**Background**

A start-up that writes self-driving software needs its first driverless road sweepers at work for town cleaning departments within a year. The product is a small battery road sweeper with a cab. In the first seasons a safety driver rides along and must be able to take over at any moment. The maker is a steel fabrication shop of twelve people, with no press for body panels.

**Goals**

- Sweep at least 1.7 m wide in one pass, right up to the kerb. Take drink cans (66 mm) as well as grit, and keep the dust down.
- Sweep for 3.5 hours on one charge, with spray water for the whole run. Recharge within 10 hours from a 230 V, 16 A socket.
- Drive at 14 km/h or more between sites, and start fully loaded on a 15% ramp.
- Stop unaided within 6 m from full speed, on a dry level road, if computer or supply fails.
- Let one person exchange the full bin at street level without lifting it.

**Constraints**

- 50 vehicles a year.
- Build cost 45,000 euros each, without sensors and computer. Tooling for the whole vehicle: 30,000 euros.
- With brushes out, at most 3.9 m long, 2.2 m wide and 2.4 m high. At most 1.8 t with full tanks, full bin and a 100 kg driver.
- Main supply 48 V, so that the towns' own fitters may work on it.
- The bin is the towns' standard 240 litre wheeled bin to EN 840, 580 mm wide, holding up to 100 kg of sweepings.
- The start-up supplies five lidars, 103 mm across and 72 mm high, each held by one central M6 screw. Together they must see the road all round, including the ground close beside the vehicle.
- The vehicle stands outdoors all year and works in rain and wet grit. Its brushes will strike kerbs and posts.

The designer's answer:

## What the route asks for

I estimate 1,180 kg empty. With 100 kg of litter, 220 kg of water and a 100 kg driver it weighs 1.6 t.

- **Ramp:** 1,600 × 9.81 × 0.148, plus 2% rolling drag, is 2.64 kN.
- **Water:** two nozzles × 0.4 l/min × 210 min = 168 litres.
- **Chassis cases:** a 0.6 g stop and a 3 g bump. The stresses in frame, wishbones and welds are not shown here, and must be worked out before release.

## Choices that set the layout

| Question | Chosen | Alternative, and why it loses |
|---|---|---|
| Lifting litter | Roller and cleated belt | Suction: a 150 mm duct for cans at 30 m/s moves 0.53 m³/s. At 5 kPa and 50% efficiency that takes 5.3 kW, more than the battery can give for 3.5 h |
| Battery | Four LiFePO4 blocks, 108 kg | Lead at 35 Wh/kg weighs 410 kg. The extra 300 kg makes 1.9 t laden, over the limit of 1.8 t |
| Getting the bin down | Folding platform on two lifting columns | Ramp from the deck at 463 mm: 1.8 m long at 15°, and a 112 kg bin pulls downhill with 284 N |
| Outer panels | Flat and folded sheet on a tube cage | Pressed panels: dies for about 200,000 euros add 4,000 to each of the first 50, and break the tooling limit |
| Lidars | Low roof pod, two at each end | One mast, its lidar at 2.36 m under the height limit, looks over the roof's edge and first sees the ground about 1.9 m from the vehicle's side |

The battery holds 4 × 12.8 V × 280 Ah = 14.3 kWh. Using 80% of it allows a mean draw of 3.3 kW.

## From 1.96 m over the tufts to a 710 mm roller

Two front discs, 750 across, hang on arms that point 20° outward. Their tufts reach 982 mm from the centreline. A spring holds each forearm out, and it can swing 40° inward when the brush strikes a post. Behind the front wheels two 560 mm discs draw the litter into the roller's width.

The roller throws it forward up a slit rubber flap into the belt's boot. The flap stays 66 mm from the tufts. Its fingers give way to a can, and a push rod lifts its hem to 58 mm above the road. Flights 79 mm high carry the litter up to the bin.

A fan draws dust through two 73 mm bores, past the flights, to two panel filters. The nozzles wet the road ahead of the front discs.

Each brush is lowered until its motor draws a set current, which also takes up wear. A 25 mm slot in the push rod's eye lets the brush ride over bumps.

| Axis | Needs | Has |
|---|---|---|
| Rear axle | 2.64 kN | 960 N m / 0.254 m = 3.8 kN peak |
| Steering, standing at full lock | An estimated 89 N m a wheel on levers of 61 and 119 mm: 2.2 kN | 30 N m at 52.8 mm a turn: 3.6 kN |
| Front arm lift | 25 kg × 9.81 × 0.4 m = 98 N m | 1,500 N × 82 mm (lowest lever) = 123 N m |
| Side disc lift | 30 kg × 9.81 × 130 mm links = 38 N m | 1,500 N × 46 mm (lowest lever) = 69 N m |
| Roller lift | 20 kg × 9.81 × 0.2 m = 39 N m | 1,500 N × 86 mm = 129 N m |
| Belt | 4 kg in each of seven pockets: 275 N, plus wiping drag | 18 N m / 36.5 mm = 490 N |
| Bin lift | Bin and platform, about 1.2 kN | Two columns of 1.5 kN |

The roller's 750 W motor turns at 1,500 rpm. A 24:72 toothed belt makes that 500 rpm and 14 N m.

## Stopping with everything dead

A spring-applied 32 N m brake sits on the traction motor. Through the 28:1 axle it gives 32 × 28 / 0.254 = 3.5 kN. At 1.6 t that is 2.2 m/s², or 4.5 m from 16 km/h. The push rods and lifting columns lock themselves.

The driver's pedal works its own master cylinder. The brake unit passes the fluid through when dead, so the foot brake needs no current.

## Two weldments on one frame

Frame, cab and body are welded and painted apart, so three jobs can run side by side. Ten M10 bolts join them, through sleeves with a 14 mm bore that let each bolt stand 2 mm off.

The rails are 40 × 80 × 3 tube. Double wishbones carry the front wheels, between two bulkheads boxed by slanted webs. Two leaf springs, rated 500 kg each, carry the rear axle. They are stiff because the rubber skirts hang only 10 mm over the road. With the vehicle empty, a rubber stop waits 8 mm above each spring plate.

At full lock a tie rod passes about 4 mm from the front rail once its wheel has risen 31 mm. A rubber stop alone would give further in a 3 g bump, and the rod could strike and jam the steering. So each front damper meets a rubber 21 mm long when the wheel has risen 21 mm, and a steel sleeve inside the rubber ends the rise at 30 mm. How hard it knocks there is to be tested.

| Pieces | Material | Process, and what it asks of the shape |
|---|---|---|
| Main rails and cross members | S355 tube | Sawn and welded; straight, with plain cuts |
| Bulkheads, wishbones | S355 plate | Laser-cut flat |
| Cab and body cage | S235 tube | Sawn; front pillars rolled to one radius |
| Outer skins, 1 to 2 mm | DC01 | Laser-cut, folded; no double curves |
| Knuckles | S355, stub axle 42CrMo4 | Cut, turned, welded, then hardened and ground |
| Platform plate, pod sheets | Aluminium 5052-H32 | Laser-cut and folded |
| Water tanks | HDPE | Rotational moulding; 5 mm walls, nine hollow ties against bulging, one peg in a slot for shrinkage |
| Lamp housing, pod caps, bezel | ABS | Thermoformed over simple moulds; 5° draft |
| Skirts, flap | Natural rubber | Cut from sheet |

Drive axle, gearmotors, push rods, steering gear, wheels, brushes, glass, hinges and most electronics are bought. The control board is our own.

## Wires and hoses

The 48 V side feeds traction, brushes, conveyor and fan. An isolated 50 A converter supplies steering, brakes, lamps and computer at 12 V. Looms follow the frame rails and pass the cab's floor, rear wall and roof in grommets. Cables to the arms hang in free loops at the pivots. Water runs from both tanks through one pump to a nozzle ahead of each front disc.

## Building and reaching it

Suspension, steering and axle go on the painted frame first. Roller, conveyor, side discs, battery, tanks and bin follow while it is open from above. Then cab and body are lowered on, and doors, pod, front arms and wheels come last.

The roller slides out to the left, behind a bolted arm and door. Dust drawers and single 27 kg battery blocks come out through the side hatches.

## Check against the brief

| Target | Verdict |
|---|---|
| Sweep 1.7 m, to the kerb | Width not shown: the tufts span 1.96 m, but bear on the road over 1.7 m only if pressed down 5 mm, which leaves no margin. Up to the kerb missed: the outermost tufts stand about 40 mm above the road, so (1.96 − 1.7) / 2 = 0.13 m of gutter stays dirty. The front discs must lean outward and lie flatter, so that they bear from the side discs' track out to the kerb; both angles are to be tested |
| Cans, grit, dust | To be tested |
| 3.5 h | To be tested: 3.7 h at an estimated 3.1 kW |
| Water for the run | Met: about 200 litres lie above the tanks' outlets, against 168 |
| Recharge in 10 h | 224 Ah / 25 A = 9 h calculated, plus the taper at the end of the charge; to be tested |
| 14 km/h | Not shown: the 16 km/h I aim at needs 4,700 rpm of the motor, 14 km/h needs 4,100. Its torque curve must show that it can still overcome the 2% rolling drag there, 314 N at the wheels |
| Start on 15% | Met at peak torque; rated torque holds only about 5% |
| Stop in 6 m | 4.5 m calculated, plus 0.44 m for each 0.1 s the brake takes to close; to be tested |
| Bin changed by one person | To be tested: the platform sinks 420 mm and its ramp lands on the road. Open points are the pull, about 120 N, and the bending that the overhung bin puts on the columns |
| 3.9 × 2.2 × 2.4 m | Met: 3.54 × 1.96 × 2.11 m |
| 1.8 t | 1.6 t estimated; to be weighed |
| 48 V, EN 840 bin, five lidars | Met, except the bin's limit of 100 kg: missed, as nothing weighs it yet |
| View all round | Missed straight behind, where the rear body's roof hides the road from the lidars; a camera and two ranging sensors look there. The pod's two upright end lidars must move to the rear corners of the body's roof, to look along the sides and behind; sight lines must set their tilt. Close beside the vehicle to be tested; two lidars are tipped outward for it |
| Driver can take over | To be tested; wheel, pedals and a stop button are within reach |
| Rain, grit, knocks | To be tested |
| 50 a year, 45,000 and 30,000 euros | Not costed; bought parts, shop hours and moulds must be priced before release. Served by folded panels, sawn tube, simple moulds and bought drives |

Trade-offs, the first of them still open:

- The front wheels steer themselves about 1.5° each way over their travel. If the software can't hold its line with that at full speed, the rack must sit higher, and the tie rods' room under the rail be worked out again.
- When the roller is lowered below road level, unworn tufts would touch the hood. They are worn shorter by then.

## Bin weight, blind tail and dirty gutter

- The bin sensor reads level, not weight, so its limit must be set for each kind of sweepings. Set for leaves, it can let wet grit overload the lift. Weighing cells under the bin must stop the sweeping at 100 kg; they take height under its lid, and how they fit has to be worked out.

The weighing cells, the moved lidars and the tipped discs are not in the model that follows. All three hold up its release.

design.py (build123d, millimetres) builds the pieces and their assembly, and ends with product, the parts list, where each made piece names the folder of its shop programs. Part 1 of 11:

FILE: design.py
"""Driverless compact road sweeper. x runs rearward from the front axle, y to the vehicle's right, z up from the road."""
import math
from functools import cache

from build123d import *


SIDES = (-1, 1)  # left, right
X, Y, Z = Vector(1, 0, 0), Vector(0, 1, 0), Vector(0, 0, 1)
CUT, KEEP = Mode.SUBTRACT, Mode.INTERSECT

# Stock: box tubes as width, height, wall
RAIL, BUMPER, POST, CAGE = (40, 80, 3), (60, 80, 2.5), (50, 50, 2), (50, 30, 2)
BEAM, LIGHT, SLIM, STILE = (40, 40, 3), (30, 30, 2), (25, 25, 1.5), (25, 40, 1.5)
FLARE, TAIL_TUBE, BOW_CORNER = (30, 50, 2), (30, 80, 2), 2.2
THIN, SKIN, SHEET, PANEL, PLATE, LUG_T = 1, 1.2, 2, 3, 4, 6
EDGE_BREAK = 0.3  # on cut edges that hands meet, where the piece is too large to tumble
CLEAR = {3: 3.2, 5: 5.5, 6: 6.6, 8: 9, 10: 11, 12: 13}  # clearance holes
CLINCH = {3: 4.2, 5: 6.4, 6: 8.7}  # holes for self-clinching nuts and posts
PITCH = {3: 0.5, 5: 0.8, 6: 1, 8: 1.25, 10: 1.5, 12: 1.75, 14: 1.5, 16: 2, 20: 1.5}
HEXAGON = {5: (8, 3.5, 4.7), 6: (10, 4, 5.2), 8: (13, 5.3, 6.8), 10: (16, 6.4, 8.4), 12: (18, 7.5, 10.8), 16: (24, 10, 9.4), 20: (30, 12.5, 10)}  # across flats, head, nut

# Wheels
WHEELBASE, AXLE_Z, TYRE_W, RIM_D = 1700, 254, 145, 304
HUB_Y = 488  # face of the knuckle and of the axle's end
WHEEL_MID, WHEEL_FACE, WHEEL_DISC = 37, 63, 4  # outward from HUB_Y
WHEEL_PCD, DRUM_D, DRUM_WEB = 114.3, 200, 6  # four M12 x 1.5 wheel bolts
WHEEL_PITCH, WHEEL_SEAT, SEAT_RISE = 1.5, 19, 3  # their 60 degree seats, pressed up from the disc

# Frame
SILL_Z, FRAME_TOP = 380, 460
FRAME_Z = (SILL_Z + FRAME_TOP) / 2
FRONT_RAIL_Y, REAR_RAIL_Y = 260, 350
NOSE_X, MID_X, TAIL_BEAM_X = -460, 520, 2020  # the three full cross members
TAIL_X = 2125  # the body's last mounts, on two horns beside the bin lift
NOSE_HALF, MID_HALF, TAIL_HALF = 500, 545, 595
OUTRIGGER_XS = (600, 1290)
NOSE_MOUNT_Y, MID_MOUNT_Y = 365, 533
PAD, SLEEVE = (40, 30, 10), (18, 2)  # an M10 bolt may stand 2 off the middle of its sleeve
SERVICE_PLATE = (300, 560)
SERVICE_X, FRONT_TIE_X, COLUMN_PLATE_L = 310, 370, 140

# Pivots: a 16 mm pin in two flanged bushes. The lugs of one axis are welded on a jig bar, with spacers between them
PIN_D, PIN_HOLE, BOSS_D = 16, 16.3, 32
BUSH_D, BUSH_L, BUSH_FLANGE = 22, 16, 3
BOSS_L, LONG_BOSS_L, END_PLAY = 50, 150, 0.5
FORK = BOSS_L / 2 + BUSH_FLANGE + END_PLAY  # half the gap between two lugs
LONG_FORK = LONG_BOSS_L / 2 + BUSH_FLANGE + END_PLAY
LUG_W = 30
CLEVIS_GAP, CLEVIS_H, CLEVIS_W, EYE_PIN = 21, 28, 25, 6
ROD_SHUT, ROD_FORCE, ROD_SPEED = 155, 1500, 6  # push rods of 50 stroke
FLOAT = 25  # the slot in the eye of a brush's push rod, in which the brush rides up over the road
STUB, STUB_L, DROP_POST_L, SEAT_DEPTH = 25, 40, 200, 17

# Front suspension and steering
KINGPIN_Y, LOWER_BALL_Z, UPPER_BALL_Z = 450, 160, 350
BALL_D, BALL_NECK, TANG_T, TANG_HOLES, TANG_HALF = 24, 26, 12, (38, 70), 28
TANG_BOLTS = [(-x, s * (TANG_HALF - 13)) for x in TANG_HOLES for s in SIDES]
JOINT_BALL, TIE_NECK, TAPER, TAPER_L = 30, 14, (18, 16), 20  # every ball stud is drawn into a 1:10 taper, as long as its ear is thick
CASTLE_NUT, SPLIT_PIN_D, SPLIT_PIN_Z, BALL_THREAD_L = (21, 11, 16), 3.2, 13.5, 20  # DIN 935 M14 x 1.5: across flats, under the slots, overall
CASTER_X, BUMP_STOP, DAMPER_BUMP = 12, (44, 21), 12.3  # the upper ball stands behind the lower; the damper closes so far before it meets its stop
BUMP_SLEEVE = (22, 16)  # steel, inside the bump stop: it ends the rubber's squeeze before a tie rod can reach the front rail
LOWER_T, UPPER_T, WISHBONE_W, WISHBONE_TIP = 15, 10, 140, 425
TIE_RELIEF = 55  # the upper wishbone's rear edge tapers from so much further inboard, and clears the tie rod's end at full lock and bump
LOWER_PIVOT = (150, LOWER_BALL_Z + (TANG_T + LOWER_T) / 2)
UPPER_PIVOT = (235, UPPER_BALL_Z + (TANG_T + UPPER_T) / 2)
DAMPER_Y, DAMPER_LOW, DAMPER_TOP, COIL = 325, 208, 572, (400, 540)
EAR_T, KNUCKLE_W, BRAKE_BOLT_R, BUMP, REBOUND, SADDLE = 12, 104, 48, 4, 6, 60
RACK_X, RACK_Z, RACK_BALL_Y, TIE_Y, RACK_FOOT_Y, RACK_HALF, RACK_TRAVEL = 135, 340, 215, 425, 90, 130, 66
PINION_Z, STEER_TURN = 318, 450
WEB_TOP, WEB_L, WEB_LEAN, WEB_WINDOW, WEB_SLOT = 440, 305, 24, 50, (52, 8)  # the subframe's webs hang inward from the front rails
HANDWHEEL, COLUMN_TILT, HANDWHEEL_D = (-185, 1215), 15, 340
COLUMN_L = (HANDWHEEL[1] - PINION_Z) / math.cos(math.radians(COLUMN_TILT))
BEVEL_X = HANDWHEEL[0] - COLUMN_L * math.sin(math.radians(COLUMN_TILT))
BEVEL_BOX, BEVEL_BOLTS, BEVEL_CONE = 90, 56, (16, 28)
STEER_SHAFT, STEER_SLIDE = (BEVEL_X + 60, 104), 14  # its ends; slid forward so far, it lets the rack in
INNER_BEARING, INNER_W, OUTER_BEARING, BEARING_W = 14, 15.9, 78, 16.25  # backs and widths of the L68149 and the 30205
STUB_SPIGOT, SEAL_LAND, INNER_SEAT, OUTER_SEAT, SHOULDER_R = 40, 45, 35, 25, 3
STUB_AXLE = [(STUB_SPIGOT - 2, -EAR_T), (STUB_SPIGOT, 1 - EAR_T), (STUB_SPIGOT, 0), (60, 0), (60, 5), (SEAL_LAND, 5, 1), (SEAL_LAND, INNER_BEARING),
             (INNER_SEAT, INNER_BEARING, SHOULDER_R), (INNER_SEAT, 32), (OUTER_SEAT, 58), (OUTER_SEAT, 76.5), (23, 77.5), (20, 77.5), (20, 102.5), (17, 104)]
HUB_OUTSIDE = [(70, 6), (72, 7), (72, 45), (140, 45), (140, WHEEL_FACE - DRUM_WEB), (64, WHEEL_FACE - DRUM_WEB), (64, 83), (62, 84)]
CUP_SEAT, INNER_CUP_SEAT, SEAL_SEAT = 51.94, 59.07, 59.94  # press fits for the cups of 52 and 59.13, and the seal of 60
HUB_INSIDE = [(61, 6), (SEAL_SEAT, 6.5), (SEAL_SEAT, INNER_BEARING), (INNER_CUP_SEAT, INNER_BEARING + 1), (INNER_CUP_SEAT, INNER_BEARING + INNER_W), (46, INNER_BEARING + INNER_W),
              (46, OUTER_BEARING - BEARING_W), (CUP_SEAT, OUTER_BEARING - BEARING_W), (CUP_SEAT, 83.5), (53, 84)]

# Rear axle
AXLE_D, SPRING_SEAT, SPRING_PACK = 62, 291, 28
SPRING_EYES, HANGER_DROP = (1495, 1990), 38
U_BOLT_X, U_BOLT_Y, SPRING_PLATE_T = 36, 33, 8
LEAF_ENDS, LEAF_FALL = ((-60, -105, -150), (85, 150, 210)), 20  # the three lower leaves end in proportion to the spring's two arms; the rear arm falls to its shackle
AXLE_STOP, AXLE_STOP_DISC, AXLE_STOP_STUD = (50, 40, 35), 3, (10, 9)  # the bump stop's base, tip and height, its steel disc and its stud
TRACTION_MOTOR = (150, 16)  # behind and above the axle
MOTOR_L, MOTOR_BRAKE = 244, (150, 50)

# Disc brushes
DISC_D, DISC_T, DISC_WINDOW, DISC_WINDOW_R = 330, 4, 60, 92
FLANGE_BOLT_R, BRUSH_BOLT_R, BRUSH_BLOCK = 36, 142, 20
DISC_DROP, GEAR_CASE, GEAR_BOLTS = 134, (100, 80), 70  # gearmotor's top face above the flange's underside
DISC_FLANGE = [(98, 0), (100, 1), (100, 10), (40, 10), (40, 39), (38, 40)]
DISC_BORE = [(21, 0), (20, 0.5), (20, 39.5), (21, 40)]
SPACER_L = 30  # under the front flanges
DISC_SPACER = [(99, 0), (100, 0.5), (100, SPACER_L - 0.5), (99, SPACER_L)]
SPACER_BORE = [(20, 0), (19, 0.5), (19, 16), (34, 16), (34, SPACER_L - 0.5), (35, SPACER_L)]  # clears the spindle's end washer
KEY_W, KEY_L, KEY_Z, KEY_SEAT, KEYWAY = 6, 25, 20, 6.5, 12.8  # DIN 6885 for a 20 shaft; the last two from its axis
FRONT_BRUSH_R, SIDE_BRUSH_R, TUFTS = 375, 280, 60

# Front arms
LIFT_X, LIFT_Z, ARM_Y, ARM_LIFT, ARM_DIP, ARM_ROD_L = -505, 290, 450, 22, 6, 165
SWING_X, ARM_SWING, ARM_REACH = -555, 20, 485
FRONT_FLANGE_Z, DISC_TILT = 205, 10
ARM_W, ARM_TOP, ARM_ROOT, ARM_TIP, ARM_KNEE = 50, 50, 120, 56, 190
HEAD_BACK, HEAD_LEG = 100, 85
GUARD = (-205, 135, 124, 100)  # front, rear, width, height
GUARD_NOSE, GUARD_RIMS = (45, 26), [Z, X]  # as folded, it is open these two ways
NOZZLE, HOSE_HOLE = (-245, 165), (-135, 46)
SPRING_POST, SPRING_EAR = (68, 78), (-180, 62)  # hook points beside the swing pin
SPRING_WIRE, SPRING_D, HOOK_R, HOOK_NECK, HOOK_HOLE, HOOK_L = 4, 32, 11.6, (5, 19), 7, 1.1  # the last: how far the wire lies off the middle of its hole

# Side discs
SIDE_Y, SIDE_REACH, SIDE_TILT = 440, 302, 4  # tilted, so that only the front half bears on the road
# Three parallel links keep that tilt from 69 above the road to 40 below it
SIDE_PIVOT_X, SIDE_PIVOT_Y, SIDE_LIFT, SIDE_DIP = 194, 185, 32, 18
LINK_L, LINK_R, LINK_RISE = 130, 24, 90
SIDE_ROD_Y, SIDE_ROD_L, SIDE_LEVER = -90, 211, 55
MOTOR_PLATE = (160, 100)

# Pickup
BOX_HALF, BOX_FRONT, BOX_BACK, BOX_LOW = 361, 1140, 1450, 105  # below the steel there is only rubber
BOX_NOSE = ((960, SILL_Z), (960, 300), (1075, BOX_LOW))
BOX_TOP, HOOD_FRONT, HOOD_WING, FRONT_KNEE, FRONT_SLOPE = 360, 1212, 1170, 141, 40
SKIRT_T, SKIRT_H, SKIRT_GAP, STRIP_W = 5, 120, 10, 24
SIDE_SKIRT_L, SIDE_SKIRT_Z, SKIRT_BOLTS, SHAFT_WAY = 278, 260, 110, 13
CROSS_SKIRT_L, CROSS_BOLTS = 720, 300
# The flap trails from the boot's lip to the road, and is the ramp up which the roller throws; it stays 66 from the tufts, the size of a can
FLAP_L, FLAP_FACE, FLAP_Z, FLAP_SLOPE, FLAP_HEM, FLAP_OPEN = 712, 1066, 95, 52, 2, 30
FLAP_BAR, FLAP_FINGERS, FLAP_SLIT, FLAP_PIN = (13, 33), 8, (3, 80), (-36, 33)  # the bar's edges and the crank's pin, from the hinge
FLAP_HINGE_Y, FLAP_SCREWS, FLAP_ROD_Y, FLAP_ROD_Z = 284, 130, 338, 275
ROLLER_WAY, PICKUP_DOOR, DOOR_SCREWS = (1158, 1440, 300), (1105, 340), [(1120, 165), (1200, 322), (1400, 322)]
ROLLER, ROLLER_L = (1300, 136), 710
ROLLER_PIVOT, ROLLER_BOSS_Y, ROLLER_LIFT, ROLLER_DIP = (SPRING_EYES[0], 230), 250, 16, 10
ROLLER_ARM_Y, ROLLER_ARM_T, ROLLER_MOTOR, MOTOR_BOLTS = 369, 10, (1581, 183), 72
MOTOR_SLIDE, MOTOR_KEY = 4, 5  # the motor slides so far each way to tension the belt; DIN 6885 key for its 14 shaft
ARM_BOLT_XS, CROSS_PIN, BROOM_SCREW = (1532, 1566), (5, 32), 7 - ROLLER_L / 2
BELT_GUARD, BELT_GUARD_DEPTH = [(1226, 104), (1264, 66), (1330, 66), (1625, 145), (1625, 225), (1226, 225)], 48
GUARD_POSTS, STANDOFF_L, GUARD_HUB_HOLE = [(1400, 138), (1400, 172)], 60, 40
PULLEYS, BELT_Y, SHAFT_D, UNIT_BOLTS = (113.5, 37), 426, 20, 90  # 72 and 24 teeth of 5 pitch; UCFL204 bearing units
SHAFT_GROUND, SHAFT_LEAD = SHAFT_D - 0.05, 0.4
UNIT_FLANGE, COLLAR_Z, PULLEY_SCREW, DRUM_SCREW, QUILL_SCREW = 12, 28.5, 15.5, 17, 96  # heights of flange and set screws
ROLLER_ROD_Y, ROLLER_ROD_Z, ROLLER_ROD_L, ROLLER_CRANK_L = -140, 412, 178, 40

# Conveyor, filter, bin and tanks
BOOT, CONVEYOR_LEAN, CONVEYOR_L = (1064, 220), 9, 1420
CASE_HALF, CASE_R, BELT_W, CLEAT_H, CLEATS = 240, 118, 474, 79, 7  # a passage of 80, which the rubber cleats wipe
BELT_T, LAGGING, BELT_GUIDE = 3, 5, (6, 3.5)  # a guide strip under the belt runs in a groove of the drums' lagging
DRUM_TUBE, DRUM_L, BACK_COVER, BACK_SCREW_ZS = (60, 3), 440, (164, 1285), (520, 885, 1250)
TAKE_UP_R, TAKE_UP_T, TAKE_UP_SLOT, GEAR_EARS = 16, 12, 48, 76
TAKE_UP, JACK_BLOCK, JACK_OFF, JACK_L = 12, (30, 18, 12), 8, 45  # travel each way; the jack screws pull the belt to 950 N
CONVEYOR_BOLT_XS, CONVEYOR_BOLT_Y, FOOT_T = (1015, 1080), 345, 10
FILTER_BOX, FILTER_Z, KNOB_Z, FILTER_LIP, FILTER_LAND, LID_SEAL = (730, 600, 200), 1065, 170, 15, 6, (12, 3)
FILTER_PANEL, FILTER_AT, FILTER_RIM, PLENUM, FILTER_PEGS = (305, 500, 76), (195, 35), 15, 79, (100, 200)  # PLENUM: the depth of the dusty side
DRAWER_H, DRAWER_PLAY, DRAWER_KNOB = 66, 2, -205
BUFFER, BUFFER_X, SHAKER_LEAD, SHAKER_HOLE = (30, 37), 328, (200, 250), 140  # the buffers are 40 long when free
DUCT, DUCT_WALL, DUCT_X, DUCT_Y, DUCT_PORT, DUCT_BEND, DUCT_GAP = (76, 1.5, 45), 2, 1225, 287, -130, 100, 10  # two hoses pass the flights, from the roller's chamber to the filters
DUCT_BORE = DUCT[0] - 2 * DUCT[1]
FAN_BOLTS, FAN_INLET = 150, 130
BIN_X, BIN, BIN_RIM = 1745, (700, 580, 1000), 25  # EN 840, 240 litres
DECK = (1270, 2040, 300)  # it ends 26 short of the platform, so that no finger is sheared
BIN_FOOT, BIN_HANDLE = (500, 450, -50), (18, 30, 22)
BIN_SKID, BIN_SWITCH_X, SWITCH_HEAD, TETHER_Y = (70, 10), 1560, (36, 7), 165  # the bin stands on its wheels and two front skids
SEAL_T, SEAL_W, CHUTE_END, BOOT_LIP, BOOT_EDGE, FILL_SENSOR_X = 20, 6, 1640, 25, ((22, -85), (79, -10), (86, 70)), 20
HOUSE_Y, HOUSE_W, HOUSE_TOP, HOUSE_XS, BEARER_Y = 435, 260, 590, (1347, 2033), 95
TANK, TANK_X, TANK_WALL, TANK_R, STRAP_W = (620, 256, 780), 1690, 5, 25, 40
TANK_TIE, TIE_R, TIE_PITCH, TIE_ZS = (56, 36), 10, 155, (150, 330, 540)  # hollow ties between the two large walls: mouth and waist
TANK_PEG, TANK_PEG_X = (70, 10), 100
PEG_HOLE, PEG_SLIDE = TANK_PEG[0] + 1, 3  # the front peg locates the tank; the rear one slides so far each way as the moulding shrinks
FILLER_X, FILLER_Y, FILLER_D, OUTLET_D, OUTLET_Y, OUTLET_Z = 245, 66, 50, 20, 70, 60

# Bin lift: a folding platform on two lifting columns, inside the tailgate
HOIST_X, HOIST_Y, HOIST_Z, HOIST_STROKE = 2085, 345, 475, 420  # the platform's pivot
HOIST_W, HOIST_LEG, HOIST_FOOT, HOIST_L, HOIST_MOTOR = 50, 42, (-50, 25), 700, 130
HOIST_BOLTS, HOIST_PAD, HOIST_POST_T = [(0, 70), (0, 230)], 20, 8
STOP_BAR_D, STOP_BAR_DROP, TABLE_BOLT, TABLE_BUSH = 20, 36, (16, 80), (16.05, 18)
TABLE_L, TABLE_NOSE, TABLE_KERB, TABLE_RIBS, TABLE_SCREWS = 576, 19, (30, 55), (45, 310, 582), [(x, 19) for x in (55, 140, 225)]
TABLE_ARM_T, TABLE_HUB, TABLE_DEPTH, FRICTION_WASHER = 10, 22, 50, (16.2, 40, 2)
CHOCK_AT, CHOCK_L, CHOCK_YS, CHOCK_RISE, CHOCK_BEARER_T, CHOCK_LUG_T, RAMP_L, RAMP_SLOPE = (658, -28), 80, (225, 295), 40, 8, 10, 98, 24

# Battery
CELL, CELL_COUNT, CELL_PITCH, TRAY_X, TRAY_HALF, SLIDE = (345, 190, 265), 4, 285, 783, 560, (40, 5)
TRAY_W, TRAY_BOLT, HOLD_Y, POLE_X = CELL[0] + 36, (170, 547), 547, 135
GRID_RIB, GRID_PLAY, DATA_SOCKET, DATA_X = 8, 0.5, (16, 8), 70  # the play lies on each side of a block; its CAN sockets stand beside the clamp
TRAY_Z, SLIDE_X, HOLD_ROD_L = FRAME_TOP + SLIDE[1], TRAY_W / 2 + SLIDE[1] + 0.5, 280

# Cab
HALF = 598  # outer faces of all tubes; the skins lie on them
CAGE_Y, INSIDE = HALF - POST[0] / 2, HALF - POST[0]
ARC_X, ARC_Z, ARC_R = 1175, 740, 1770  # the front's curve
ROOF_Z, CAB_BACK, WAIST, SLANT, BUMPER_X = 1795, 550, (105, 925), 54, -565
FOOT_ANGLE, TOP_ANGLE = -11.8, math.degrees(math.asin((ROOF_Z - ARC_Z) / ARC_R))
DECK_Z, RAMP_AHEAD = 602, 50
ARCH = ((198, 568), (250, 535), (360, SILL_Z))
SKIRT_TOP, LAP = 635, 20
SCREEN_T, SCREEN_ENDS, SCREEN_BAND, SCREEN_BORDER = 6, (-9.1, 35.6), (5.4, 8), 35
MARKER_Y, MARKER_ANGLES, GUSSET = 478, (-7.2, 33.8), (120, 104)
EAR_X, EAR_ZS = -335, (1685, 1772)
LAMP_ANGLE, LAMP_POST_Y, LAMP_POST_L, LAMP_DEPTH, LOBE_DEPTH, FORMED_WALL, GLUE_LINE = 4, 55, 58, 54, 84, 3, 0.1
HEADLAMP, INDICATOR, WIPER_UP, WIPER_Y, LAMP_PAD_HALF = (118, -35), (176, 50), 30, 400, 130
OUTSIDE_STOP = (372, 820)
PLATFORM, PLATFORM_TOP = (0, 420, 540), 700
SEAT_X, SEAT_BOLTS, SEAT_RAILS = 200, (240, 520), 330
CABINET, CABINET_AT = (340, 220, 290), (200, -420)
CAB_PANEL, CAB_PANEL_AT, PANEL_RISE = (290, 520), (385, 1330), 22
DASH, DISPLAY_AT, STOP_AT, STOP_HOLE = (-548, -400, 280, 1050), (-470, 60), (-450, -220), 22.3
PEDAL_X, PEDAL_YS, PEDAL_BOLTS, COLUMN_BOLTS = -375, (125, 215), 70, (60, 110)  # brake, accelerator
PEDAL_PIVOT, PEDAL_PUSH, MASTER_Z, MASTER_END = 24, 20, 56, -135
SENSOR_AT, SENSOR_BOLTS = (-600, 335), 50
HORN_AT = (-350, -420)  # under the cab's floor
LOOM_HOLE, LEAD_HOLE, LANE, WALL_LOOM, NOSE_LOOM, ROOF_LOOM = 56, 14, 9, (420, 760), (180, 410), (130, -215)  # the looms' ways
FLOOR_LOOM_X, DASH_LOOM_X, DASH_HOLE_X, END_LOOM, LIDAR_LEAD = 465, -390, -516, (-20, 1900), 11

# Doors
DOOR_Y, DOOR_R, DOOR_TOP, DOOR_FOOT = HALF - SLIM[0] / 2, ARC_R - POST[1] - 5, 1761, 384
DOOR_BACK, DOOR_WAIST, DOOR_GAP, DOOR_OPEN = 492, 955.5, 18, 178
HINGE_X, HINGE_ZS, HINGE_H, DOOR_HINGE, HATCH_HINGE = 496, (1072, 1595), 9, (120, 34), (80, 32)
WINDOW_R, WINDOW_BACK, UPPER_WINDOW, LOWER_WINDOW, WINDOW_AHEAD, GLASS_LAP, GLASS_T = 1660, 425, (988, 1708), (436, 918), 70, 13, 4
SLIDER, SLIDER_AT, SLIDER_BAR = (626, 446), (98, 1328), 48
DOOR_SLEEVE, WIPER_SWEEP = (10, 1.5), 58
HANDLE_XS, HANDLE_PLATE_T, LOCK_THROW, MIRROR_Z = (-470, -320), 3, 16, 1380  # the handle's button and its rear bolt
HANDLE_BOLT_X, BUTTON_PUSH, PLUNGER_IN, LOCK_T = -455, 7, 8, 25
DOOR_PULL, DOOR_PULL_X = (125, 55, 16), -100  # between its feet, rise, tube
DOOR_SEAL, DOOR_SEAL_T, REBATE_T, STRIKER_WAY = (2, 11), 5.2, 1.5, 46  # the seal lies so far inside the door's edge, and is squeezed from 8

# Rear body
BODY_FRONT, BODY_BACK, EAVE_Z, BODY_TOP, ROOF_HALF, BAND_Z, BAND_W, BAND_RISE = 585, 2140, 1700, 1785, 470, 1510, 25, 5
CANT_Z, UPRIGHT_Y, UPRIGHT_XS = 1675, HALF - LIGHT[0] / 2, (*OUTRIGGER_XS, TAIL_X)
QUARTER, LEDGE_W = (1630, 1000), 12  # the knee of the raised rear quarter, from which it falls forward at 45 degrees
HATCH, HATCH_AT, HATCH_R, HATCH_GAP, HATCH_LAP = (550, 795), (945, 1078), 65, 4, 12
HATCH_HINGE_ZS, HINGE_SCREWS = (905, 1243), (20, 44)
LOUVRE_L, LOUVRE_R, LOUVRES, LOUVRE_PITCH, LOUVRE_X, SLAT_LAP, SLAT_DEPTH = 255, 20, 10, 44, -33, (5, 10), 26
LATCH, LATCH_X, LATCH_BOLTS, LATCH_THROW = (126, 88), 180, (144, 64), 16
FLARE_AT, FLARE_R, FLARE_SWEEP = (1695, 245), 355, 66
GATE_FOOT, GATE_SHOULDER, GATE_TOP, GATE_HALF, OPENING_HALF = 484, 1055, 1500, 440, 400
GATE_X = BODY_BACK + SKIN + SLIM[0] / 2
GATE_FACE = BODY_BACK + SKIN + SLIM[0]
GATE_HINGE_Y, GATE_GAP, GATE_OPEN = 280, 8, 105  # open, it clears the bin's rim
STRUT_Y, STRUT_LOW, STRUT_TOP_Z = OPENING_HALF - STUB_L / 2, (TAIL_X, 830), 1280
BIN_STOP_L = STRUT_TOP_Z + CLEVIS_W / 2 - GATE_SHOULDER
TOGGLE, HOOK_OPEN, HATCH_OPEN = (2015, 505), 147, 174
TAIL_LAMP_Y, TAIL_LAMP_ZS = 515, (1156, 1270, 1384)
REAR_STOP, GATE_SWITCH, INLET_AT, INLET_HOLE, INLET_DEPTH, INLET_SCREWS = (475, 1470), (480, 960), (330, 1605), 58, 90, 64
BEACON, EYES = (2015, 395), ((1330, 300), (1880, 300))
BEACON_ROWS = [(0, 65, 80, 50), (8, 62, 80, 47), (55, 59, 53, 46), (92, 54, 27, 44), (113, 41, 14, 35), (122, 16, 8, 13)]  # height, radius, and the nose's place and radius
EYE_BEAM, WALL_EARTH, CAB_EARTH = 38, (390, 325), (-100, 90)
ROOF_BOX, ROOF_BOX_HALF, ROOF_BOX_X, DOME_X, HIP_X = [(915, 48), (1030, 75), (1150, 75)], 285, 1050, 975, 2085  # the cowl's nose, knee and tail
ROOF_COLLAR, AIR_OUTLET, REAR_CAMERA_Z, REAR_SENSOR_Y = (150, 2, 40), 25, 1640, 470
WALL_PANEL, WALL_PANEL_Z = (900, 720), 1160
BOARD, BOARD_T, BOARD_HOLES, BOARD_AT, BOARD_RISE, BOARD_COVER = (140, 90), 1.6, (130, 80), (0, 130), 10, (180, 130, 45)
BOARD_SEAL = 12

# Sensor pod
POD_FRONT, POD_BACK, POD_HALF, POD_TOP, POD_RAKE = -305, 255, 565, 2045, 5
POD_CHIN, POD_NOTCH, POD_HEM = (1835, 1925), 142, 1960
BASE_XS, BASE_HALF, BASE_LIP, FOOT_H, POD_FEET = (-245, 205), 492, 30, 20, ((-170, 130), 440)
BASE_Z = ROOF_Z + SKIN + FOOT_H
CAP_DEPTH, BEZEL_DEPTH, POD_SCREW_YS = 45, 58, (-460, -310, 310, 460)
CAP_EDGE = ((-250, 1835), (-212, 1945), (-180, 1962), (-85, 1962), (-58, 2000), (180, 2010), (203, POD_HEM))
LIDAR, LIDAR_REACH, BRACKET_W, BRACKET_SCREWS = (103, 72), 65, 70, (44, 42)
UPRIGHT_LIDAR, CENTRE_LIDAR_Z, TILTED_LIDAR, LIDAR_TILT = (-125, 1940), 1925, (80, 1905), 55
END_CAMERA, ANTENNA, ROOF_PUCK = (158, 1975), (110, 200), (350, 380)

# Cased units: length, width, height, and where each sits on its panel
WALL_UNITS = {"traction controller": ((260, 200, 90), (-270, -200)), "brush controller": ((260, 170, 70), (-270, 30)), "converter": ((180, 110, 60), (-290, 240)),
              "charger": ((260, 170, 90), (270, 30)), "auxiliary battery": ((200, 150, 100), (270, -220)), "safety relay": ((90, 60, 50), (270, 240)),
              "main fuse": ((90, 40, 40), (0, -300)), "disconnect": ((80, 70, 70), (0, -200)), "contactor": ((80, 70, 80), (0, -80)),
              "branch fuses": ((120, 70, 45), (0, 285)), "body module": ((110, 60, 35), (295, -100)), "actuator contactor": ((60, 46, 55), (0, -10))}
SERVICE_UNITS = {"brake actuator": ((220, 110, 100), (0, -150)), "parking actuator": ((160, 70, 70), (0, 10)), "water pump": ((180, 90, 90), (0, 160))}
CAB_UNITS = {"inverter": ((210, 230, 75), (0, -70)), "breaker box": ((150, 110, 70), (0, 160))}
CABINET_UNITS = {"computer": ((260, 110, 220), (0, -35)), "network switch": ((160, 45, 120), (0, 65))}
UNITS = {**WALL_UNITS, **SERVICE_UNITS, **CAB_UNITS, **CABINET_UNITS, "shaker": ((120, 80, 70), (0, 0)), "camera": ((44, 40, 45), (0, 0)), "display": ((200, 50, 20), (0, 0))}
UNIT_FOOT, UNIT_EAR = 5, 18


# ---------------------------------------------------------------- places
def sin(angle):
    return math.sin(math.radians(angle))


def cos(angle):
    return math.cos(math.radians(angle))


def tan(angle):
    return math.tan(math.radians(angle))


def frame(origin, x=X, z=Z):
    return Location(Plane(Vector(origin), x_dir=x, z_dir=z))


def facing(origin, z):
    """A place whose z points that way, with x as near to the vehicle's as it can be."""
    z = Vector(z).normalized()
    return frame(origin, Y if abs(z.X) > 0.99 else X - z * z.X, z)


def spot(place, x=0, y=0, z=0):
    return (place * Pos(x, y, z)).position


def way(place, x=0, y=0, z=1):
    return spot(place, x, y, z) - place.position


def pair(x, y):
    return [(s * x, y) for s in SIDES]


def corners(length, width):
    return [(i * length / 2, k * width / 2) for i in SIDES for k in SIDES]


def ring(radius, count=4, start=45):
    return [(radius * cos(start + k * 360 / count), radius * sin(start + k * 360 / count)) for k in range(count)]


def feet(name):
    """The screw holes of a cased unit, about its middle."""
    length, width, _ = UNITS[name][0]
    return corners(length + UNIT_EAR, width - 30) if width >= 150 else [(s * (length + UNIT_EAR) / 2, 0) for s in SIDES]


def all_feet(units):
    return [(u + x, v + y) for name, (_, (u, v)) in units.items() for x, y in feet(name)]


def arc_x(radius, z):
    return ARC_X - math.sqrt(radius ** 2 - (z - ARC_Z) ** 2)


def slant_x(z, ahead=0):
    """Where the door's slanted edge, or a line so far ahead of it, is at height z."""
    return WAIST[0] - (WAIST[1] - z) / tan(SLANT) - ahead / sin(SLANT)


def on_screen(angle, y=0, radius=ARC_R):
    """A place on the front's curve: z out of the glass, y up along it."""
    return frame((ARC_X - radius * cos(angle), y, ARC_Z + radius * sin(angle)), -Y, (-cos(angle), 0, sin(angle)))


def pod_top(x):
    return POD_TOP + (x - POD_FRONT) * tan(POD_RAKE)


def strut(a, b, pin=Y):
    """A place at a whose z points to b and whose y lies along the pin."""
    z = (Vector(b) - Vector(a)).normalized()
    return frame(a, pin.cross(z), z)


ACROSS, UPRIGHT, FLIP = Rot(0, 0, 90), Rot(0, -90, 0), Rot(180, 0, 0)  # a tube along y, a tube along z, upside down
SIDE, FRONT = Plane.XZ, Plane.YZ


# ---------------------------------------------------------------- features, each added to the part that is being built
def outline(points, radius=0):
    """A polygon; a third number rounds that corner, radius all the others."""
    with BuildSketch() as sketch:
        Polygon(*[p[:2] for p in points], align=None)
        for point in points:
            if size := (point[2] if len(point) > 2 else radius):
                fillet(sketch.vertices().sort_by_distance((*point[:2], 0))[0], size)
    return sketch.sketch


def oblong(length, width, radius=0, at=(0, 0)):
    return outline([(at[0] + x * length / 2, at[1] + y * width / 2) for x, y in ((-1, -1), (1, -1), (1, 1), (-1, 1))], radius)


def hull(*circles):
    """The outline round circles (x, y, radius) that are listed anticlockwise."""
    touch = []
    for (x0, y0, r0), (x1, y1, r1) in zip(circles, circles[1:] + circles[:1]):
        out = math.degrees(math.atan2(y1 - y0, x1 - x0) - math.acos((r0 - r1) / math.hypot(x1 - x0, y1 - y0)))
        touch.append(((x0 + r0 * cos(out), y0 + r0 * sin(out)), (x1 + r1 * cos(out), y1 + r1 * sin(out))))
    with BuildSketch() as sketch:
        with BuildLine():
            for (a, b), (c, _) in zip(touch, touch[1:] + touch[:1]):
                TangentArc(b, c, tangent=Line(a, b) % 1)
        make_face()
    return sketch.sketch


def slab(profile, plane, low, high, mode=Mode.ADD):
    """Extrudes a profile between two heights over its plane."""
    with BuildSketch(plane.offset(low)) as sketch:
        add(profile)
    extrude(sketch.sketch, amount=high - low, dir=plane.z_dir, mode=mode)


def block(xs, ys, zs, radius=0, mode=Mode.ADD):
    slab(oblong(abs(xs[1] - xs[0]), abs(ys[1] - ys[0]), radius, (sum(xs) / 2, sum(ys) / 2)), Plane.XY, min(zs), max(zs), mode)


def rod(d, a, b, mode=Mode.ADD):
    run = Vector(b) - Vector(a)
    with Locations(facing(a, run)):
        Cylinder(d / 2, run.length, align=(Align.CENTER, Align.CENTER, Align.MIN), mode=mode)


def holes(d, points, plane=Plane.XY, low=-2000, high=2000, mode=CUT):
    with BuildSketch(plane.offset(low)) as sketch:
        with Locations(*[tuple(p) for p in points]):
            Circle(d / 2)
    extrude(sketch.sketch, amount=high - low, dir=plane.z_dir, mode=mode)


def studs(d, points, plane, low, high):
    holes(d, points, plane, low, high, Mode.ADD)


def spin(points, mode=Mode.ADD):
    """Revolves a half section of (diameter, z) or (diameter, z, corner radius) about z."""
    with BuildSketch(SIDE) as sketch:
        add(outline([(p[0] / 2, *p[1:]) for p in points]))
    revolve(sketch.sketch, Axis.Z, mode=mode)


def fold(line, t, plane, low, high, radius=None):
    """Sheet of thickness t, bent along the middle line of its section."""
    with BuildSketch() as section:
        with BuildLine():
            FilletPolyline(*line, radius=(radius or (1.5 * t if t >= PANEL else t)) + t / 2)
        trace(line_width=t)
    slab(section.sketch, plane, low, high)


def break_edges(part, t, edge, ways=()):
    """Breaks a folded sheet's straight cut edges on both faces: all, or those that look one of these ways. An edge of 0 leaves its blank."""
    if edge:
        cuts = [face for face in part.faces().filter_by(GeomType.PLANE) if face.area < t * face.outer_wire().length]
        cuts = [face for face in cuts if not ways or face.normal_at() in ways]
        chamfer([e for face in cuts for e in face.edges() if e.length > 10 * t], edge)


def tray(points, t, heights):
    """A sheet on z = 0 inside an anticlockwise outline; each edge with a height is folded up to it, and the corners stay open."""
    bend = 1.5 * t if t >= PANEL else t
    points = [Vector(p) for p in points]
    runs = [(b - a).normalized() for a, b in zip(points, points[1:] + points[:1])]
    lines = [Axis(p + Z.cross(run) * (bend + t) * bool(h), run) for p, run, h in zip(points, runs, heights)]
    base = [a.intersect(b) for a, b in zip(lines[-1:] + lines, lines)]
    slab(outline([(p.X, p.Y) for p in base]), Plane.XY, 0, t)
    for a, b, run, height in zip(base, base[1:] + base[:1], runs, heights):
        if height:
            edge = bend + t / 2
            fold([(1, t / 2), (-edge, t / 2), (-edge, height)], t, Plane(a, x_dir=Z.cross(run), z_dir=run), 1, (b - a).length - 1, bend)


def box_tray(length, width, t, heights):
    tray([(-length / 2, -width / 2), (length / 2, -width / 2), (length / 2, width / 2), (-length / 2, width / 2)], t, heights)


def box_section(size, corner=None):
    width, height, wall = size
    corner = corner or 2 * wall
    with BuildSketch() as sketch:
        RectangleRounded(width, height, corner)
        RectangleRounded(width - 2 * wall, height - 2 * wall, corner - wall, mode=CUT)
    return sketch.sketch


def sawn(size, x0, x1, start=0, end=0):
    """Box tube along x; each end leans toward +x by that angle as it rises."""
    slab(box_section(size), FRONT, x0 - size[1], x1 + size[1])
    reach = size[1] / 2 + 1
    slab(outline([(x + k * reach * tan(lean), k * reach) for x, lean, k in ((x0, start, -1), (x1, end, -1), (x1, end, 1), (x0, start, 1))]), SIDE, -100, 100, KEEP)


def curved(profile, radius, start, end, mode=Mode.ADD):
    """Sweeps a section (x inward, y across) about the y axis, between two angles above the forward level."""
    with BuildSketch(Plane((-radius * cos(start), 0, radius * sin(start)), x_dir=(cos(start), 0, -sin(start)), z_dir=(sin(start), 0, cos(start)))) as sketch:
        add(profile)
    revolve(sketch.sketch, Axis.Y, end - start, mode=mode)


def drawn(profile, depth, edge, wall=0, below=0, draft=5):
    """A drafted block for forming over, with a rounded top edge; with a wall, what lies so far inside it."""
    with BuildPart() as part:
        with BuildSketch(Plane.XY.offset(-below)):
            add(profile)
            if wall or below:
                offset(amount=below * tan(draft) - wall / cos(draft))
        extrude(amount=depth - wall + below, dir=Z, taper=draft)
        fillet(part.edges().group_by(Axis.Z)[-1], edge - wall)
    return part.part


def tube(size, x0, x1, start=0, end=0):
    with BuildPart() as part:
        sawn(size, x0, x1, start, end)
    return part.part


def deburred(edge, profile, t, plane=Plane.XY, bored=()):
    """A cut plate whose outline and openings are broken on both faces; an edge of 0 gives its blank."""
    with BuildPart() as part:
        slab(profile, plane, -t / 2, t / 2)
        if edge:
            chamfer(part.faces().filter_by(plane).edges(), edge)
        for d, points in bored:
            holes(d, points, plane)
    return part.part


def flat(profile, t, plane=Plane.XY, bored=()):
    """A cut plate, t thick about its plane, with holes as (diameter, points)."""
    with BuildPart() as part:
        with BuildSketch(plane):
            add(profile)
            for d, points in bored:
                with Locations(*points):
                    Circle(d / 2, mode=CUT)
        extrude(amount=t / 2, both=True)
    return part.part


def turned(outside, inside=None):
    with BuildPart() as part:
        spin(outside + (inside[::-1] if inside else [(0, outside[-1][1]), (0, outside[0][1])]))
    return part.part


def hexagon(flats, low, high):
    """A hexagon with chamfered corners."""
    with BuildPart() as part:
        with BuildSketch(Plane.XY.offset(low)):
            RegularPolygon(flats / 2, 6, major_radius=False)
        extrude(amount=high - low)
        edge = 0.08 * flats
        spin([(0, low), (flats - 0.1, low), (flats + 2.4 * edge, low + edge), (flats + 2.4 * edge, high - edge), (flats - 0.1, high), (0, high)], KEEP)
    return part.part


def thread(d, a, b, male=False, pitch=None):
    return {"male": male, "d": d, "pitch": pitch or PITCH[d], "from": list(a), "to": list(b)}


def through(d, points, t):
    """Tapped holes through an upright plate."""
    return [thread(d, (x, -t / 2, z), (x, t / 2, z)) for x, z in points]


def tapped(d, points, top, depth, pitch=None):
    return [thread(d, (x, y, top), (x, y, top - depth), pitch=pitch) for x, y in points]


# ---------------------------------------------------------------- standard parts
@cache
def make_bolt(d, length):
    with BuildPart() as part:
        add(hexagon(HEXAGON[d][0], 0, HEXAGON[d][1]))
        spin([(0, 0), (d, 0), (d, 0.6 - length), (d - 1.2, -length), (0, -length)])
    return part.part


@cache
def make_screw(d, length):
    """Button head with a hexagon socket."""
    head, height, key = {3: (5.7, 1.65, 2), 5: (9.5, 2.75, 3), 6: (10.5, 3.3, 4), 8: (14, 4.4, 5)}[d]
    with BuildPart() as part:
        spin([(0, height), (0.5 * head, height), (0.9 * head, 0.45 * height), (head, 0.15 * height), (head, 0), (d, 0), (d, 0.5 - length), (d - 1, -length), (0, -length)])
        with BuildSketch(Plane.XY.offset(height)):
            RegularPolygon(key / 2, 6, major_radius=False)
        extrude(amount=-0.6 * height, mode=CUT)
    return part.part


@cache
def make_nut(d, nylon=True):
    flats, _, height = HEXAGON[d]
    with BuildPart() as part:
        add(hexagon(flats, 0, height))
        if nylon:
            spin([(0, height), (0.94 * flats, height), (0.8 * flats, height + 0.3 * d), (0, height + 0.3 * d)])
        holes(d, [(0, 0)])
    return part.part


@cache
def make_washer(bore, outside, t):
    return turned([(outside, 0), (outside, t)], [(bore, 0), (bore, t)])


@cache
def make_clinch_nut(d):
    body, height = {5: (8.7, 2), 6: (11, 4)}[d]
    return turned([(CLINCH[d], -0.9), (CLINCH[d], 0), (body, 0), (body, height)], [(d, -0.9), (d, height)])


@cache
def make_clinch_post(d, length):
    return make_washer(d, CLINCH[d], length)


@cache
def make_clinch_stud():
    """Its head lies flush in the sheet, on z = 0."""
    return turned([(8, 0), (8, 29.4), (6.8, 30)])


@cache
def make_wheel_bolt():
    """Its cone enters the rim's seat at z = 0."""
    with BuildPart() as part:
        add(hexagon(17, 2, 13))
        spin([(0, 2), (WHEEL_SEAT, 2), (WHEEL_SEAT, 0), (12, (12 - WHEEL_SEAT) / 2 / tan(30)), (12, -25.4), (10.8, -26), (0, -26)])
    return part.part


@cache
def make_set_screw():
    return turned([(4.8, -6), (6, -5.4), (6, 0)])

@cache
def make_pin(d, grip, clip):
    """Headed pin with a groove for a DIN 6799 E-clip; the head bears on z = 0."""
    groove, end = clip[0], grip + 0.3 + clip[2] + 0.05
    return turned([(d - 1.6, -end - 0.25 * d), (d - 0.05, 0.8 - end - 0.25 * d), (d - 0.05, -end), (groove, -end), (groove, -grip - 0.3), (d - 0.05, -grip - 0.3), (d - 0.05, 0), (1.5 * d, 0), (1.5 * d, 0.2 * d), (1.4 * d, 0.25 * d)])


@cache
def make_e_clip(groove, outside, t):
    with BuildPart() as part:
        studs(outside, [(0, 0)], Plane.XY, 0, t)
        holes(groove, [(0, 0)])
        slab(outline([(0, -0.42 * groove), (0.3 * groove, -0.42 * groove), (outside, -0.7 * groove), (outside, 0.7 * groove), (0.3 * groove, 0.42 * groove), (0, 0.42 * groove)]), Plane.XY, 0, t, CUT)
    return part.part


@cache
def make_pivot_bush():
    return turned([(BUSH_D - 1, BUSH_FLANGE - BUSH_L), (BUSH_D, BUSH_FLANGE - BUSH_L + 0.5), (BUSH_D, 0), (28, 0), (28, BUSH_FLANGE)], [(PIN_D, BUSH_FLANGE - BUSH_L), (PIN_D, BUSH_FLANGE)])


def grommet(hole, bore, t):
    """Its groove lies about z = 0; the small lip is pushed through the sheet."""
    groove = t / 2
    return turned([(hole - 1, -groove - 3), (hole + 3, -groove), (hole, -groove), (hole, groove), (hole + 6, groove), (hole + 5, groove + 2.5)], [(bore, -groove - 3), (bore, groove + 2.5)])


@cache
def make_grommet():
    return grommet(LOOM_HOLE, LOOM_HOLE - 8, SHEET)


@cache
def make_lead_grommet():
    return grommet(LEAD_HOLE, 8, PANEL)


@cache
def make_hose_grommet():
    return grommet(LEAD_HOLE, 10, SKIN)


def boss_outside(length):
    return [(BOSS_D - 2, -length / 2), (BOSS_D, 1 - length / 2), (BOSS_D, length / 2 - 1), (BOSS_D - 2, length / 2)]


def boss_inside(length, d=BUSH_D):
    """An H7 seat for a bush at each end."""
    seat = [(BUSH_D + 1, -length / 2), (d, (BUSH_D + 1 - d - length) / 2), (d, SEAT_DEPTH - length / 2), (18, SEAT_DEPTH + (d - 18) / 2 / tan(59) - length / 2)]
    return seat + [(d, -z) for d, z in seat[::-1]]


@cache
def make_pivot_boss():
    return turned(boss_outside(BOSS_L), boss_inside(BOSS_L))


@cache
def make_wishbone_boss():
    return turned(boss_outside(LONG_BOSS_L), boss_inside(LONG_BOSS_L))


@cache
def make_pivot_lug():
    """Cranked forward from the nose cross member, over the arm's lift tube."""
    half, drop, root = LUG_W / 2, SILL_Z - LIFT_Z, NOSE_X - LIFT_X
    points = [(-half, -half, half - 1), (half, -half, half - 1), (half, 2), (half - 4, BEAM[1] / 2 + 8, 6), (root + half, drop), (root - half - 5, drop), (-half, drop / 2, 20)]
    return flat(outline(points), LUG_T, SIDE, [(PIN_HOLE, [(0, 0)])])


def hanging_lug(drop):
    half = LUG_W / 2
    return flat(outline([(-half, -half, half - 1), (half, -half, half - 1), (half, drop), (-half, drop)]), LUG_T, SIDE, [(PIN_HOLE, [(0, 0)])])


@cache
def make_roller_lug():
    """The side discs' lower links hang in the same lugs."""
    return hanging_lug(SILL_Z - ROLLER_PIVOT[1])


CLEVIS_LINE = [(s * (CLEVIS_GAP + PANEL) / 2, z) for s, z in ((-1, 10), (-1, PANEL / 2 - CLEVIS_H), (1, PANEL / 2 - CLEVIS_H), (1, 10))]


@cache
def make_clevis():
    """Takes the eye of a push rod or gas spring; the pin lies along y at the origin, the base toward -z."""
    with BuildPart() as part:
        fold(CLEVIS_LINE, PANEL, FRONT, -CLEVIS_W / 2, CLEVIS_W / 2, PANEL)
        holes(6.2, [(0, 0)], SIDE)
    return part.part


@cache
def make_crank_stub():
    with BuildPart() as part:
        square(STUB, FRONT, 0, STUB_L)
    return part.part


@cache
def make_push_rod_case():
    with BuildPart() as part:
        slab(hull((-38, 0, 22), (0, 0, 22)), Plane.XY, 17, 44)
        block((-10, 10), (-10, 10), (0, 17))
        rod(20, (0, -10, 0), (0, 10, 0))
        rod(34, (-38, 0, 44), (-38, 0, 102))
        rod(33, (0, 0, 44), (0, 0, ROD_SHUT - 17))
        holes(20.1, [(0, 0)], low=42)
        holes(6.1, [(0, 0)], SIDE)
    return part.part


@cache
def make_push_rod_ram(slot=0):
    """The eye is the origin; a slot runs on outward from it."""
    with BuildPart() as part:
        spin([(0, 44 - ROD_SHUT), (20, 44 - ROD_SHUT), (20, slot + 8), (16, slot + 10), (0, slot + 10)])
        slab(hull((0, 0, 3.05), (0, slot, 3.05)) if slot else disc(6.1), SIDE, -20, 20, CUT)
    return part.part


def cased(name, fins=0, drum=0):
    """A bought unit in a case with screw feet; fins on its lid, or a motor's drum along it."""
    length, width, height = UNITS[name][0]
    with BuildPart() as part:
        slab(oblong(length + 2 * UNIT_EAR, width, 4), Plane.XY, 0, UNIT_FOOT)
        slab(oblong(length * (0.45 if drum else 1), width, 6, (-0.275 * length * bool(drum), 0)), Plane.XY, 0, height)
        if drum:
            rod(drum, (-0.1 * length, 0, drum / 2 + 2), (length / 2, 0, drum / 2 + 2))
        if fins:
            with GridLocations(1, width / (fins + 1), 1, fins), Locations((0, 0, height)):
                Box(length + 2, width / (fins + 1) / 2, 0.4 * height, mode=CUT)
        holes(CLEAR[6], feet(name))
    return part.part


# ---------------------------------------------------------------- frame
@cache
def make_front_rail():
    return tube(RAIL, NOSE_X + RAIL[0] / 2, MID_X - RAIL[0] / 2)


def drilled_rail(x0, x1, points):
    with BuildPart() as part:
        sawn(RAIL, x0, x1)
        holes(SLEEVE[0], points)
    return part.part


@cache
def make_rear_rail():
    return drilled_rail(MID_X + RAIL[0] / 2, TAIL_BEAM_X - RAIL[0] / 2, [(x, REAR_RAIL_Y - CONVEYOR_BOLT_Y) for x in CONVEYOR_BOLT_XS])


def make_nose_cross_member():
    return drilled_rail(-NOSE_HALF, NOSE_HALF, [(s * NOSE_MOUNT_Y, 0) for s in SIDES])


def make_middle_cross_member():
    return drilled_rail(-MID_HALF, MID_HALF, [(s * MID_MOUNT_Y, 0) for s in SIDES])


def make_tail_cross_member():
    return tube(RAIL, -TAIL_HALF, TAIL_HALF)


TAIL_MOUNT_Y = TAIL_HALF - LIGHT[0] / 2


@cache
def make_tail_horn():
    with BuildPart() as part:
        sawn(TAIL_TUBE, TAIL_BEAM_X + RAIL[0] / 2, BODY_BACK)
        holes(SLEEVE[0], [(TAIL_X, 0)])
    return part.part


@cache
def make_outrigger():
    return drilled_rail(REAR_RAIL_Y + RAIL[0] / 2, TAIL_HALF, [(UPRIGHT_Y, 0)])


def make_front_tie():
    return tube(RAIL, RAIL[0] / 2 - FRONT_RAIL_Y, FRONT_RAIL_Y - RAIL[0] / 2)


def make_lug_tie():
    """Carries the side discs' pivots."""
    return tube(BEAM, RAIL[0] / 2 - FRONT_RAIL_Y, FRONT_RAIL_Y - RAIL[0] / 2)


@cache
def make_rear_tie():
    return tube(RAIL, RAIL[0] / 2 - REAR_RAIL_Y, REAR_RAIL_Y - RAIL[0] / 2)


@cache
def make_drop_post():
    return tube(BEAM, 0, DROP_POST_L)


def sleeve(d, wall, length):
    """Welded through a box tube and dressed flush, so that the bolt doesn't flatten the tube."""
    with BuildPart() as part:
        with BuildSketch(FRONT):
            Circle(d / 2)
            Circle(d / 2 - wall, mode=CUT)
        extrude(amount=length)
    return part.part


@cache
def make_crush_sleeve():
    """Its welds lie in chamfers, and are dressed flush for the washer."""
    return sleeve(*SLEEVE, RAIL[1])


@cache
def make_mount_pad():
    return flat(oblong(*PAD[:2], 3), PAD[2], bored=[(10, [(0, 0)])])


def make_service_plate():
    return flat(oblong(SERVICE_PLATE[0], SERVICE_PLATE[1] - 24, 10), PANEL, bored=[(CLINCH[6], all_feet(SERVICE_UNITS))])
